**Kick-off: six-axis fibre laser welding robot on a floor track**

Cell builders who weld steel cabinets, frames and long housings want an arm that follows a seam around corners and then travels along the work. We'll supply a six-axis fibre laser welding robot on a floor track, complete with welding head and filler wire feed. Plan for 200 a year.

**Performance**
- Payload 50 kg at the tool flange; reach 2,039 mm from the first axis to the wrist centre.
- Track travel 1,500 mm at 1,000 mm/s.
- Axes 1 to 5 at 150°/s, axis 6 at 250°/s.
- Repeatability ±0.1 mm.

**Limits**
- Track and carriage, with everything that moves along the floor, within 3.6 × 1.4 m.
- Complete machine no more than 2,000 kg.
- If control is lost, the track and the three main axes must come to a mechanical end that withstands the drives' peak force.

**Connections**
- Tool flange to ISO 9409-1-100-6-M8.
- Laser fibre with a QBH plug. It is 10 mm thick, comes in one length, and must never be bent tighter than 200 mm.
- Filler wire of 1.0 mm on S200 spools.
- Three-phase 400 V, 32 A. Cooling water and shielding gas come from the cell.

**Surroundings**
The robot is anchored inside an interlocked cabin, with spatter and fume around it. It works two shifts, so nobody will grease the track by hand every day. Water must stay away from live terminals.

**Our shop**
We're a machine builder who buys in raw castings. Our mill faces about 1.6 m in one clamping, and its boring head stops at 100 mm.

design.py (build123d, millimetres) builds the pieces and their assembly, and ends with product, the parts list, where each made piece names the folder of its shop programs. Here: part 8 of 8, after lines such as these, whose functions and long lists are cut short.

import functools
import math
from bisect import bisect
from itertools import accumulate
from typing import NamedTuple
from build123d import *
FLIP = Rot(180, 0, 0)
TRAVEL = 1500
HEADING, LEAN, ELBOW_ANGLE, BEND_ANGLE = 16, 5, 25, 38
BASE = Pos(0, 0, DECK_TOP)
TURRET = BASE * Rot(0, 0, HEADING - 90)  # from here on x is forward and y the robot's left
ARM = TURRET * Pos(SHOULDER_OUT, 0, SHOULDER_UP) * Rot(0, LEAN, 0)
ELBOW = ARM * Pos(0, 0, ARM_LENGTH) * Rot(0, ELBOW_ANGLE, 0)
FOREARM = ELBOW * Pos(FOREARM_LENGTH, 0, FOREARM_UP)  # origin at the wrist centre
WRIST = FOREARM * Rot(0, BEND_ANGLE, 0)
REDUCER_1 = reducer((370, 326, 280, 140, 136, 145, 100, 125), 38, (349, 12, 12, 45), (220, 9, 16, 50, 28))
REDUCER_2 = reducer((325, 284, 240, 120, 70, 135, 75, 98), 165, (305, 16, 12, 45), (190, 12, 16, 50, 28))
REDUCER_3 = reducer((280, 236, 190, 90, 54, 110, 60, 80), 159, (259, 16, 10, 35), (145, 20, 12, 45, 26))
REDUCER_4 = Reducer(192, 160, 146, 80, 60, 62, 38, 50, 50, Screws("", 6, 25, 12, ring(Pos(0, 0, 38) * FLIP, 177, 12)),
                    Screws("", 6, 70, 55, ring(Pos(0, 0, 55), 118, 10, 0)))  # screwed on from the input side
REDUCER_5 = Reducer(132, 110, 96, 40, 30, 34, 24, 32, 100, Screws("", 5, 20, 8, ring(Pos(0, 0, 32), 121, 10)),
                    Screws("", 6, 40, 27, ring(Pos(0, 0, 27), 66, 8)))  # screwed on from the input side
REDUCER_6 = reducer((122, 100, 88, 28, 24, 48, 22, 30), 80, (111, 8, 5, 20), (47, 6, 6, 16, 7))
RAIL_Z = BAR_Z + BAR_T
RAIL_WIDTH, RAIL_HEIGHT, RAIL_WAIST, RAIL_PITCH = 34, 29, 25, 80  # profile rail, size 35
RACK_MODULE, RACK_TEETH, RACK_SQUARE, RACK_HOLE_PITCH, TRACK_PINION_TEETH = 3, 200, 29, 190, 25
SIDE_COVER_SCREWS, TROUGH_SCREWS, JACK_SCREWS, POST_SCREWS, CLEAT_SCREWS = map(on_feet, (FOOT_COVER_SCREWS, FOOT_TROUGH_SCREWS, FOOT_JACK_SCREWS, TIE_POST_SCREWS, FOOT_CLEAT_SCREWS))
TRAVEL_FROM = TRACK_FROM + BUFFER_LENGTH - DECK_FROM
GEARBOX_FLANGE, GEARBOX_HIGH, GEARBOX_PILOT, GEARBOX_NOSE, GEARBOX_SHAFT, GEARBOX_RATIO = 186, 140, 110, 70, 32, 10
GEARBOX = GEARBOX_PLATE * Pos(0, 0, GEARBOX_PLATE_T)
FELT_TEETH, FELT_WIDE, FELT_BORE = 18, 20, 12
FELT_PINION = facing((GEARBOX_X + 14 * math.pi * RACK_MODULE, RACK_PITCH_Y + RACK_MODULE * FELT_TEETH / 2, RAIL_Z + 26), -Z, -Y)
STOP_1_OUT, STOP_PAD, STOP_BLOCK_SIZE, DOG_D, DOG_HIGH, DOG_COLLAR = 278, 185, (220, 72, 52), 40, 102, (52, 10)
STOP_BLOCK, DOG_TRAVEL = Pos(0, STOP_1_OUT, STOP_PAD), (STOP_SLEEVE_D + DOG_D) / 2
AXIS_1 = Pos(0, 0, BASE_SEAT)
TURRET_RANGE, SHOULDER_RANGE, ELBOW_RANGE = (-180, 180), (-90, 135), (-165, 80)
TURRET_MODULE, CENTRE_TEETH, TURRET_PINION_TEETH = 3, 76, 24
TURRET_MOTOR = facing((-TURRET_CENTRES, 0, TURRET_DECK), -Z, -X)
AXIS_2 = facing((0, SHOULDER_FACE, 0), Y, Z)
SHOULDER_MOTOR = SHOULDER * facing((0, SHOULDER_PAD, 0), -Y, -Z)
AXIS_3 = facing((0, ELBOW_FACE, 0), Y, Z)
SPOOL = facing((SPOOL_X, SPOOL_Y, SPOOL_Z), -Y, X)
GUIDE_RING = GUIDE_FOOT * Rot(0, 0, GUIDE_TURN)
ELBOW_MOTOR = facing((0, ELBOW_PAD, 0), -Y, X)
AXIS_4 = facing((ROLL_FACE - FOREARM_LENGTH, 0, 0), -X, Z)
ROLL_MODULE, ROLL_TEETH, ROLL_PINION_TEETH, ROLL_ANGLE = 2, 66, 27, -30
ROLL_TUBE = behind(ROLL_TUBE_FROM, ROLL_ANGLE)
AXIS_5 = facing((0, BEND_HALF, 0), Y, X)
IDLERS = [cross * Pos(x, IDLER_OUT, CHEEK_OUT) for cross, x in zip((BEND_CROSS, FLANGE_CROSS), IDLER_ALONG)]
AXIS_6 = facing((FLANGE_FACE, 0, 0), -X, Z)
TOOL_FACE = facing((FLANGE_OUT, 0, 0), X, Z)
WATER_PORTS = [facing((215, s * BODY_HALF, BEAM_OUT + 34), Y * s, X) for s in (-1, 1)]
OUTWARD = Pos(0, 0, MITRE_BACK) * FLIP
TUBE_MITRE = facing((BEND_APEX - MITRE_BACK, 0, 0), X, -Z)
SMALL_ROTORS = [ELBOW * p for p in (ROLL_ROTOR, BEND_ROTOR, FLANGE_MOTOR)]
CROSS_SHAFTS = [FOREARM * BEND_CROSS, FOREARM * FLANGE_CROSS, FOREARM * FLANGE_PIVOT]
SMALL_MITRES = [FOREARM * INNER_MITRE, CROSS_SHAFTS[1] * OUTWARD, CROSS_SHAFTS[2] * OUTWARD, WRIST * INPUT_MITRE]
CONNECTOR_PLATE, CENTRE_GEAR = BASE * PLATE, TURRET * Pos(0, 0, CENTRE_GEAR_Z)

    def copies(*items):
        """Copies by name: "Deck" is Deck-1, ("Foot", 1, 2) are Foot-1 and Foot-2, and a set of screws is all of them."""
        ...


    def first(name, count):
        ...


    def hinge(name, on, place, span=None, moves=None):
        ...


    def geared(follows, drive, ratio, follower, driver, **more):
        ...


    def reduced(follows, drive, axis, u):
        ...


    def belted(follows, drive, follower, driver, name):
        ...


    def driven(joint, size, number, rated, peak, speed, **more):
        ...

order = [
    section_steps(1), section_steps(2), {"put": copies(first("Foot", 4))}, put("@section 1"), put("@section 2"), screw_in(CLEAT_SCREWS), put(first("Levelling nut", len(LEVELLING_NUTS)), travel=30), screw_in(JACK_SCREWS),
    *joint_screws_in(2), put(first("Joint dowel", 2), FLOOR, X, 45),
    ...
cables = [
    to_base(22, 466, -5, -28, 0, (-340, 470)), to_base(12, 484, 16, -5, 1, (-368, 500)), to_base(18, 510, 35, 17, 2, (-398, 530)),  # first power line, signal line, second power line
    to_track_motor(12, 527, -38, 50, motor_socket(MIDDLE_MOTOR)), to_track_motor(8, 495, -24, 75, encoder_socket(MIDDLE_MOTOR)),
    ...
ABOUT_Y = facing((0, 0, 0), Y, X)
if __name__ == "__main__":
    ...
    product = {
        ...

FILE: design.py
        "joints": [
            {"name": "track", "type": "slide", "on": "track", "moves": "carriage", "at": [0, 0, RAIL_Z + RAIL_HEIGHT / 2], "axis": [1, 0, 0], "range": [TRAVEL_FROM, TRAVEL_FROM + TRAVEL]},
            hinge("turret", "carriage", TURRET * AXIS_1, [end - HEADING for end in TURRET_RANGE]),
            hinge("shoulder", "turret", ARM * AXIS_2, [end - LEAN for end in SHOULDER_RANGE], "lower arm"),
            hinge("elbow", "lower arm", ELBOW * AXIS_3, [end - ELBOW_ANGLE for end in ELBOW_RANGE]),  # the bare arm goes on to -206; with the lines on it, the rear stop ends it
            hinge("roll", "elbow", FOREARM * AXIS_4 * FLIP, [-360, 360], "forearm"),
            hinge("bend", "forearm", FOREARM * ABOUT_Y, [-125 - BEND_ANGLE, 125 - BEND_ANGLE], "wrist"),
            hinge("flange", "wrist", WRIST * AXIS_6 * FLIP, [-360, 360], "head"),
            hinge("track pinion", "carriage", GEARBOX), hinge("track rotor", "carriage", GEARBOX * Pos(0, 0, GEARBOX_HIGH)),
            hinge("centre gear", "turret", CENTRE_GEAR), hinge("turret rotor", "turret", TURRET * TURRET_MOTOR * FLIP),
            hinge("shoulder rotor", "turret", TURRET * SHOULDER_MOTOR * FLIP), hinge("elbow rotor", "elbow", ELBOW * ELBOW_MOTOR * FLIP),
            hinge("roll tube", "elbow", ELBOW * ROLL_TUBE), hinge("roll rotor", "elbow", SMALL_ROTORS[0]),
            hinge("bend input", "forearm", FOREARM * AXIS_5), hinge("bend cross shaft", "forearm", CROSS_SHAFTS[0] * OUTWARD),
            hinge("tube shaft", "forearm", FOREARM * TUBE_MITRE), hinge("bend rotor", "elbow", SMALL_ROTORS[1]),
            hinge("flange input", "wrist", SMALL_MITRES[3]), hinge("pivot shaft", "wrist", SMALL_MITRES[2]),
            hinge("flange cross shaft", "forearm", SMALL_MITRES[1]), hinge("inner shaft", "forearm", SMALL_MITRES[0]),
            hinge("left idler", "forearm", FOREARM * IDLERS[0]), hinge("right idler", "forearm", FOREARM * IDLERS[1]),  # the belts turn them
            {**hinge("spool", "lower arm", ARM * SPOOL), "holds_by": copies("Spool spindle", "Spool hub")},  # the feeder pulls it round against its brake
            {**hinge("hose guide", "lower arm", ARM * GUIDE_RING), "slack": True}, hinge("felt pinion", "carriage", FELT_PINION * FLIP),
            {"name": "stop dog", "type": "slide", "on": "carriage", "moves": "stop dog", "at": list((BASE * STOP_BLOCK * Pos(0, 0, DOG_COLLAR[1])).position), "axis": [1, 0, 0], "range": [-DOG_TRAVEL, DOG_TRAVEL]},
        ],
        "followers": [{"joint": "stop dog", "between": copies("Stop dog", "Stop sleeve"), "pushed": True}],
        "stops": [*[{"joint": "track", "at": TRAVEL_FROM + k * TRAVEL, "between": copies("Deck", ("Buffer", k + 1))} for k in (0, 1)],
                  *[{"joint": "stop dog", "at": s * DOG_TRAVEL, "between": copies("Stop dog", "Stop block")} for s in (-1, 1)],  # the turret pushes the dog along, so these end axis 1 at 180 degrees each way
                  *[{"joint": joint, "at": end - posed, "between": copies(("Stop sleeve", k), met)} for joint, ends, posed, sleeves, met in
                    (("shoulder", SHOULDER_RANGE, LEAN, (2, 3), "Lower arm"), ("elbow", ELBOW_RANGE, ELBOW_ANGLE, (4, 5), "Lower arm")) for end, k in zip(ends, sleeves)]],
        "couples": [
            geared("track pinion", "track", -360 / (math.pi * RACK_MODULE * TRACK_PINION_TEETH), "Track pinion", "Rack"),
            geared("felt pinion", "track", -360 / (math.pi * RACK_MODULE * FELT_TEETH), "Felt pinion", "Rack"),
            geared("track rotor", "track pinion", GEARBOX_RATIO, "Gearbox hub", "Gearbox shaft", unit=True),
            reduced("centre gear", "turret", "Turret", REDUCER_1), geared("turret rotor", "centre gear", -CENTRE_TEETH / TURRET_PINION_TEETH, "Turret pinion", "Centre gear"),
            reduced("shoulder rotor", "shoulder", "Shoulder", REDUCER_2), reduced("elbow rotor", "elbow", "Elbow", REDUCER_3),
            reduced("roll tube", "roll", "Roll", REDUCER_4), geared("roll rotor", "roll tube", -ROLL_TEETH / ROLL_PINION_TEETH, "Roll pinion", "Roll gear"),
            reduced("bend input", "bend", "Bend", REDUCER_5), belted("bend cross shaft", "bend input", "Fork pulley", ("Fork pulley", 4), "Left belt"),
            geared("tube shaft", "bend cross shaft", -1, "Tube mitre", "Cross mitre"), belted("bend rotor", "tube shaft", "Motor pulley", "Tube pulley", "Rear belt"),
            reduced("flange input", "flange", "Flange", REDUCER_6), geared("pivot shaft", "flange input", -1, ("Small mitre", 3), ("Small mitre", 4)),
            belted("flange cross shaft", "pivot shaft", ("Fork pulley", 2), ("Fork pulley", 3), "Right belt"), geared("inner shaft", "flange cross shaft", -1, "Small mitre", ("Small mitre", 2)),
        ],
        # Rated: the motor's torque through its gearing at 85 %, or the reducer's rating if that is lower. At full speed the motors make 2,500 to 4,125 rpm.
        # Motor 6 turns with axis 5 as well as with axis 4, through the mitre pair on the pivot; the controller makes up for both
        "drives": [driven("track", "Middle", 1, 4200, 10000, 1000), driven("turret", "Large", 1, 3500, 8700, 150), driven("shoulder", "Large", 2, 4900, 12000, 150), driven("elbow", "Middle", 2, 2500, 6200, 150),
                   driven("roll", "Small", 1, 265, 660, 150), driven("bend", "Small", 2, 200, 500, 150, **{"with": "roll"}), driven("flange", "Small", 3, 100, 250, 250, **{"with": "roll"})],
        "tools": [{"on": "Tool flange-1", "at": list((WRIST * TOOL_FACE).position), "payload_kg": 50}],
        "cables": cables,
        "order": order,
        "show": [{"move": {"turret": -HEADING, "shoulder": 22, "elbow": -12, "bend": 15}, "seconds": 1.3}, {"light": True, "move": {"track": 900, "spool": 90}, "seconds": 2, "steady": True},
                 {"move": {"turret": 25, "roll": 25, "flange": 50, "bend": 22}, "seconds": 1.2}, {"move": {"track": 0, "turret": 0, "shoulder": 0, "elbow": 0, "roll": 0, "bend": 0, "flange": 0}, "seconds": 1.8}],
        # It works anchored to the floor inside the cell's interlocked cabin, which is its guard against beam, arm, carriage and rack.
        "stands": False,
        "mounted": copies(first("Foot", 4), JACK_SCREWS),
        # The bare arm weighs 845 kg; track, carriage, head, feeder and hoses are estimated at 835 kg.
        "spec": {"grams": 1680000, "volts": 400, "watts": 5000, "mates": [["Tool flange-1", "PCD 100"]],
                 "flows": [{"of": "water", "bar": 4, "bore": 4, **{end: list((WRIST * port * Pos(0, 0, 15)).position) for end, port in zip(("in", "out"), WATER_PORTS)}}]},
    }
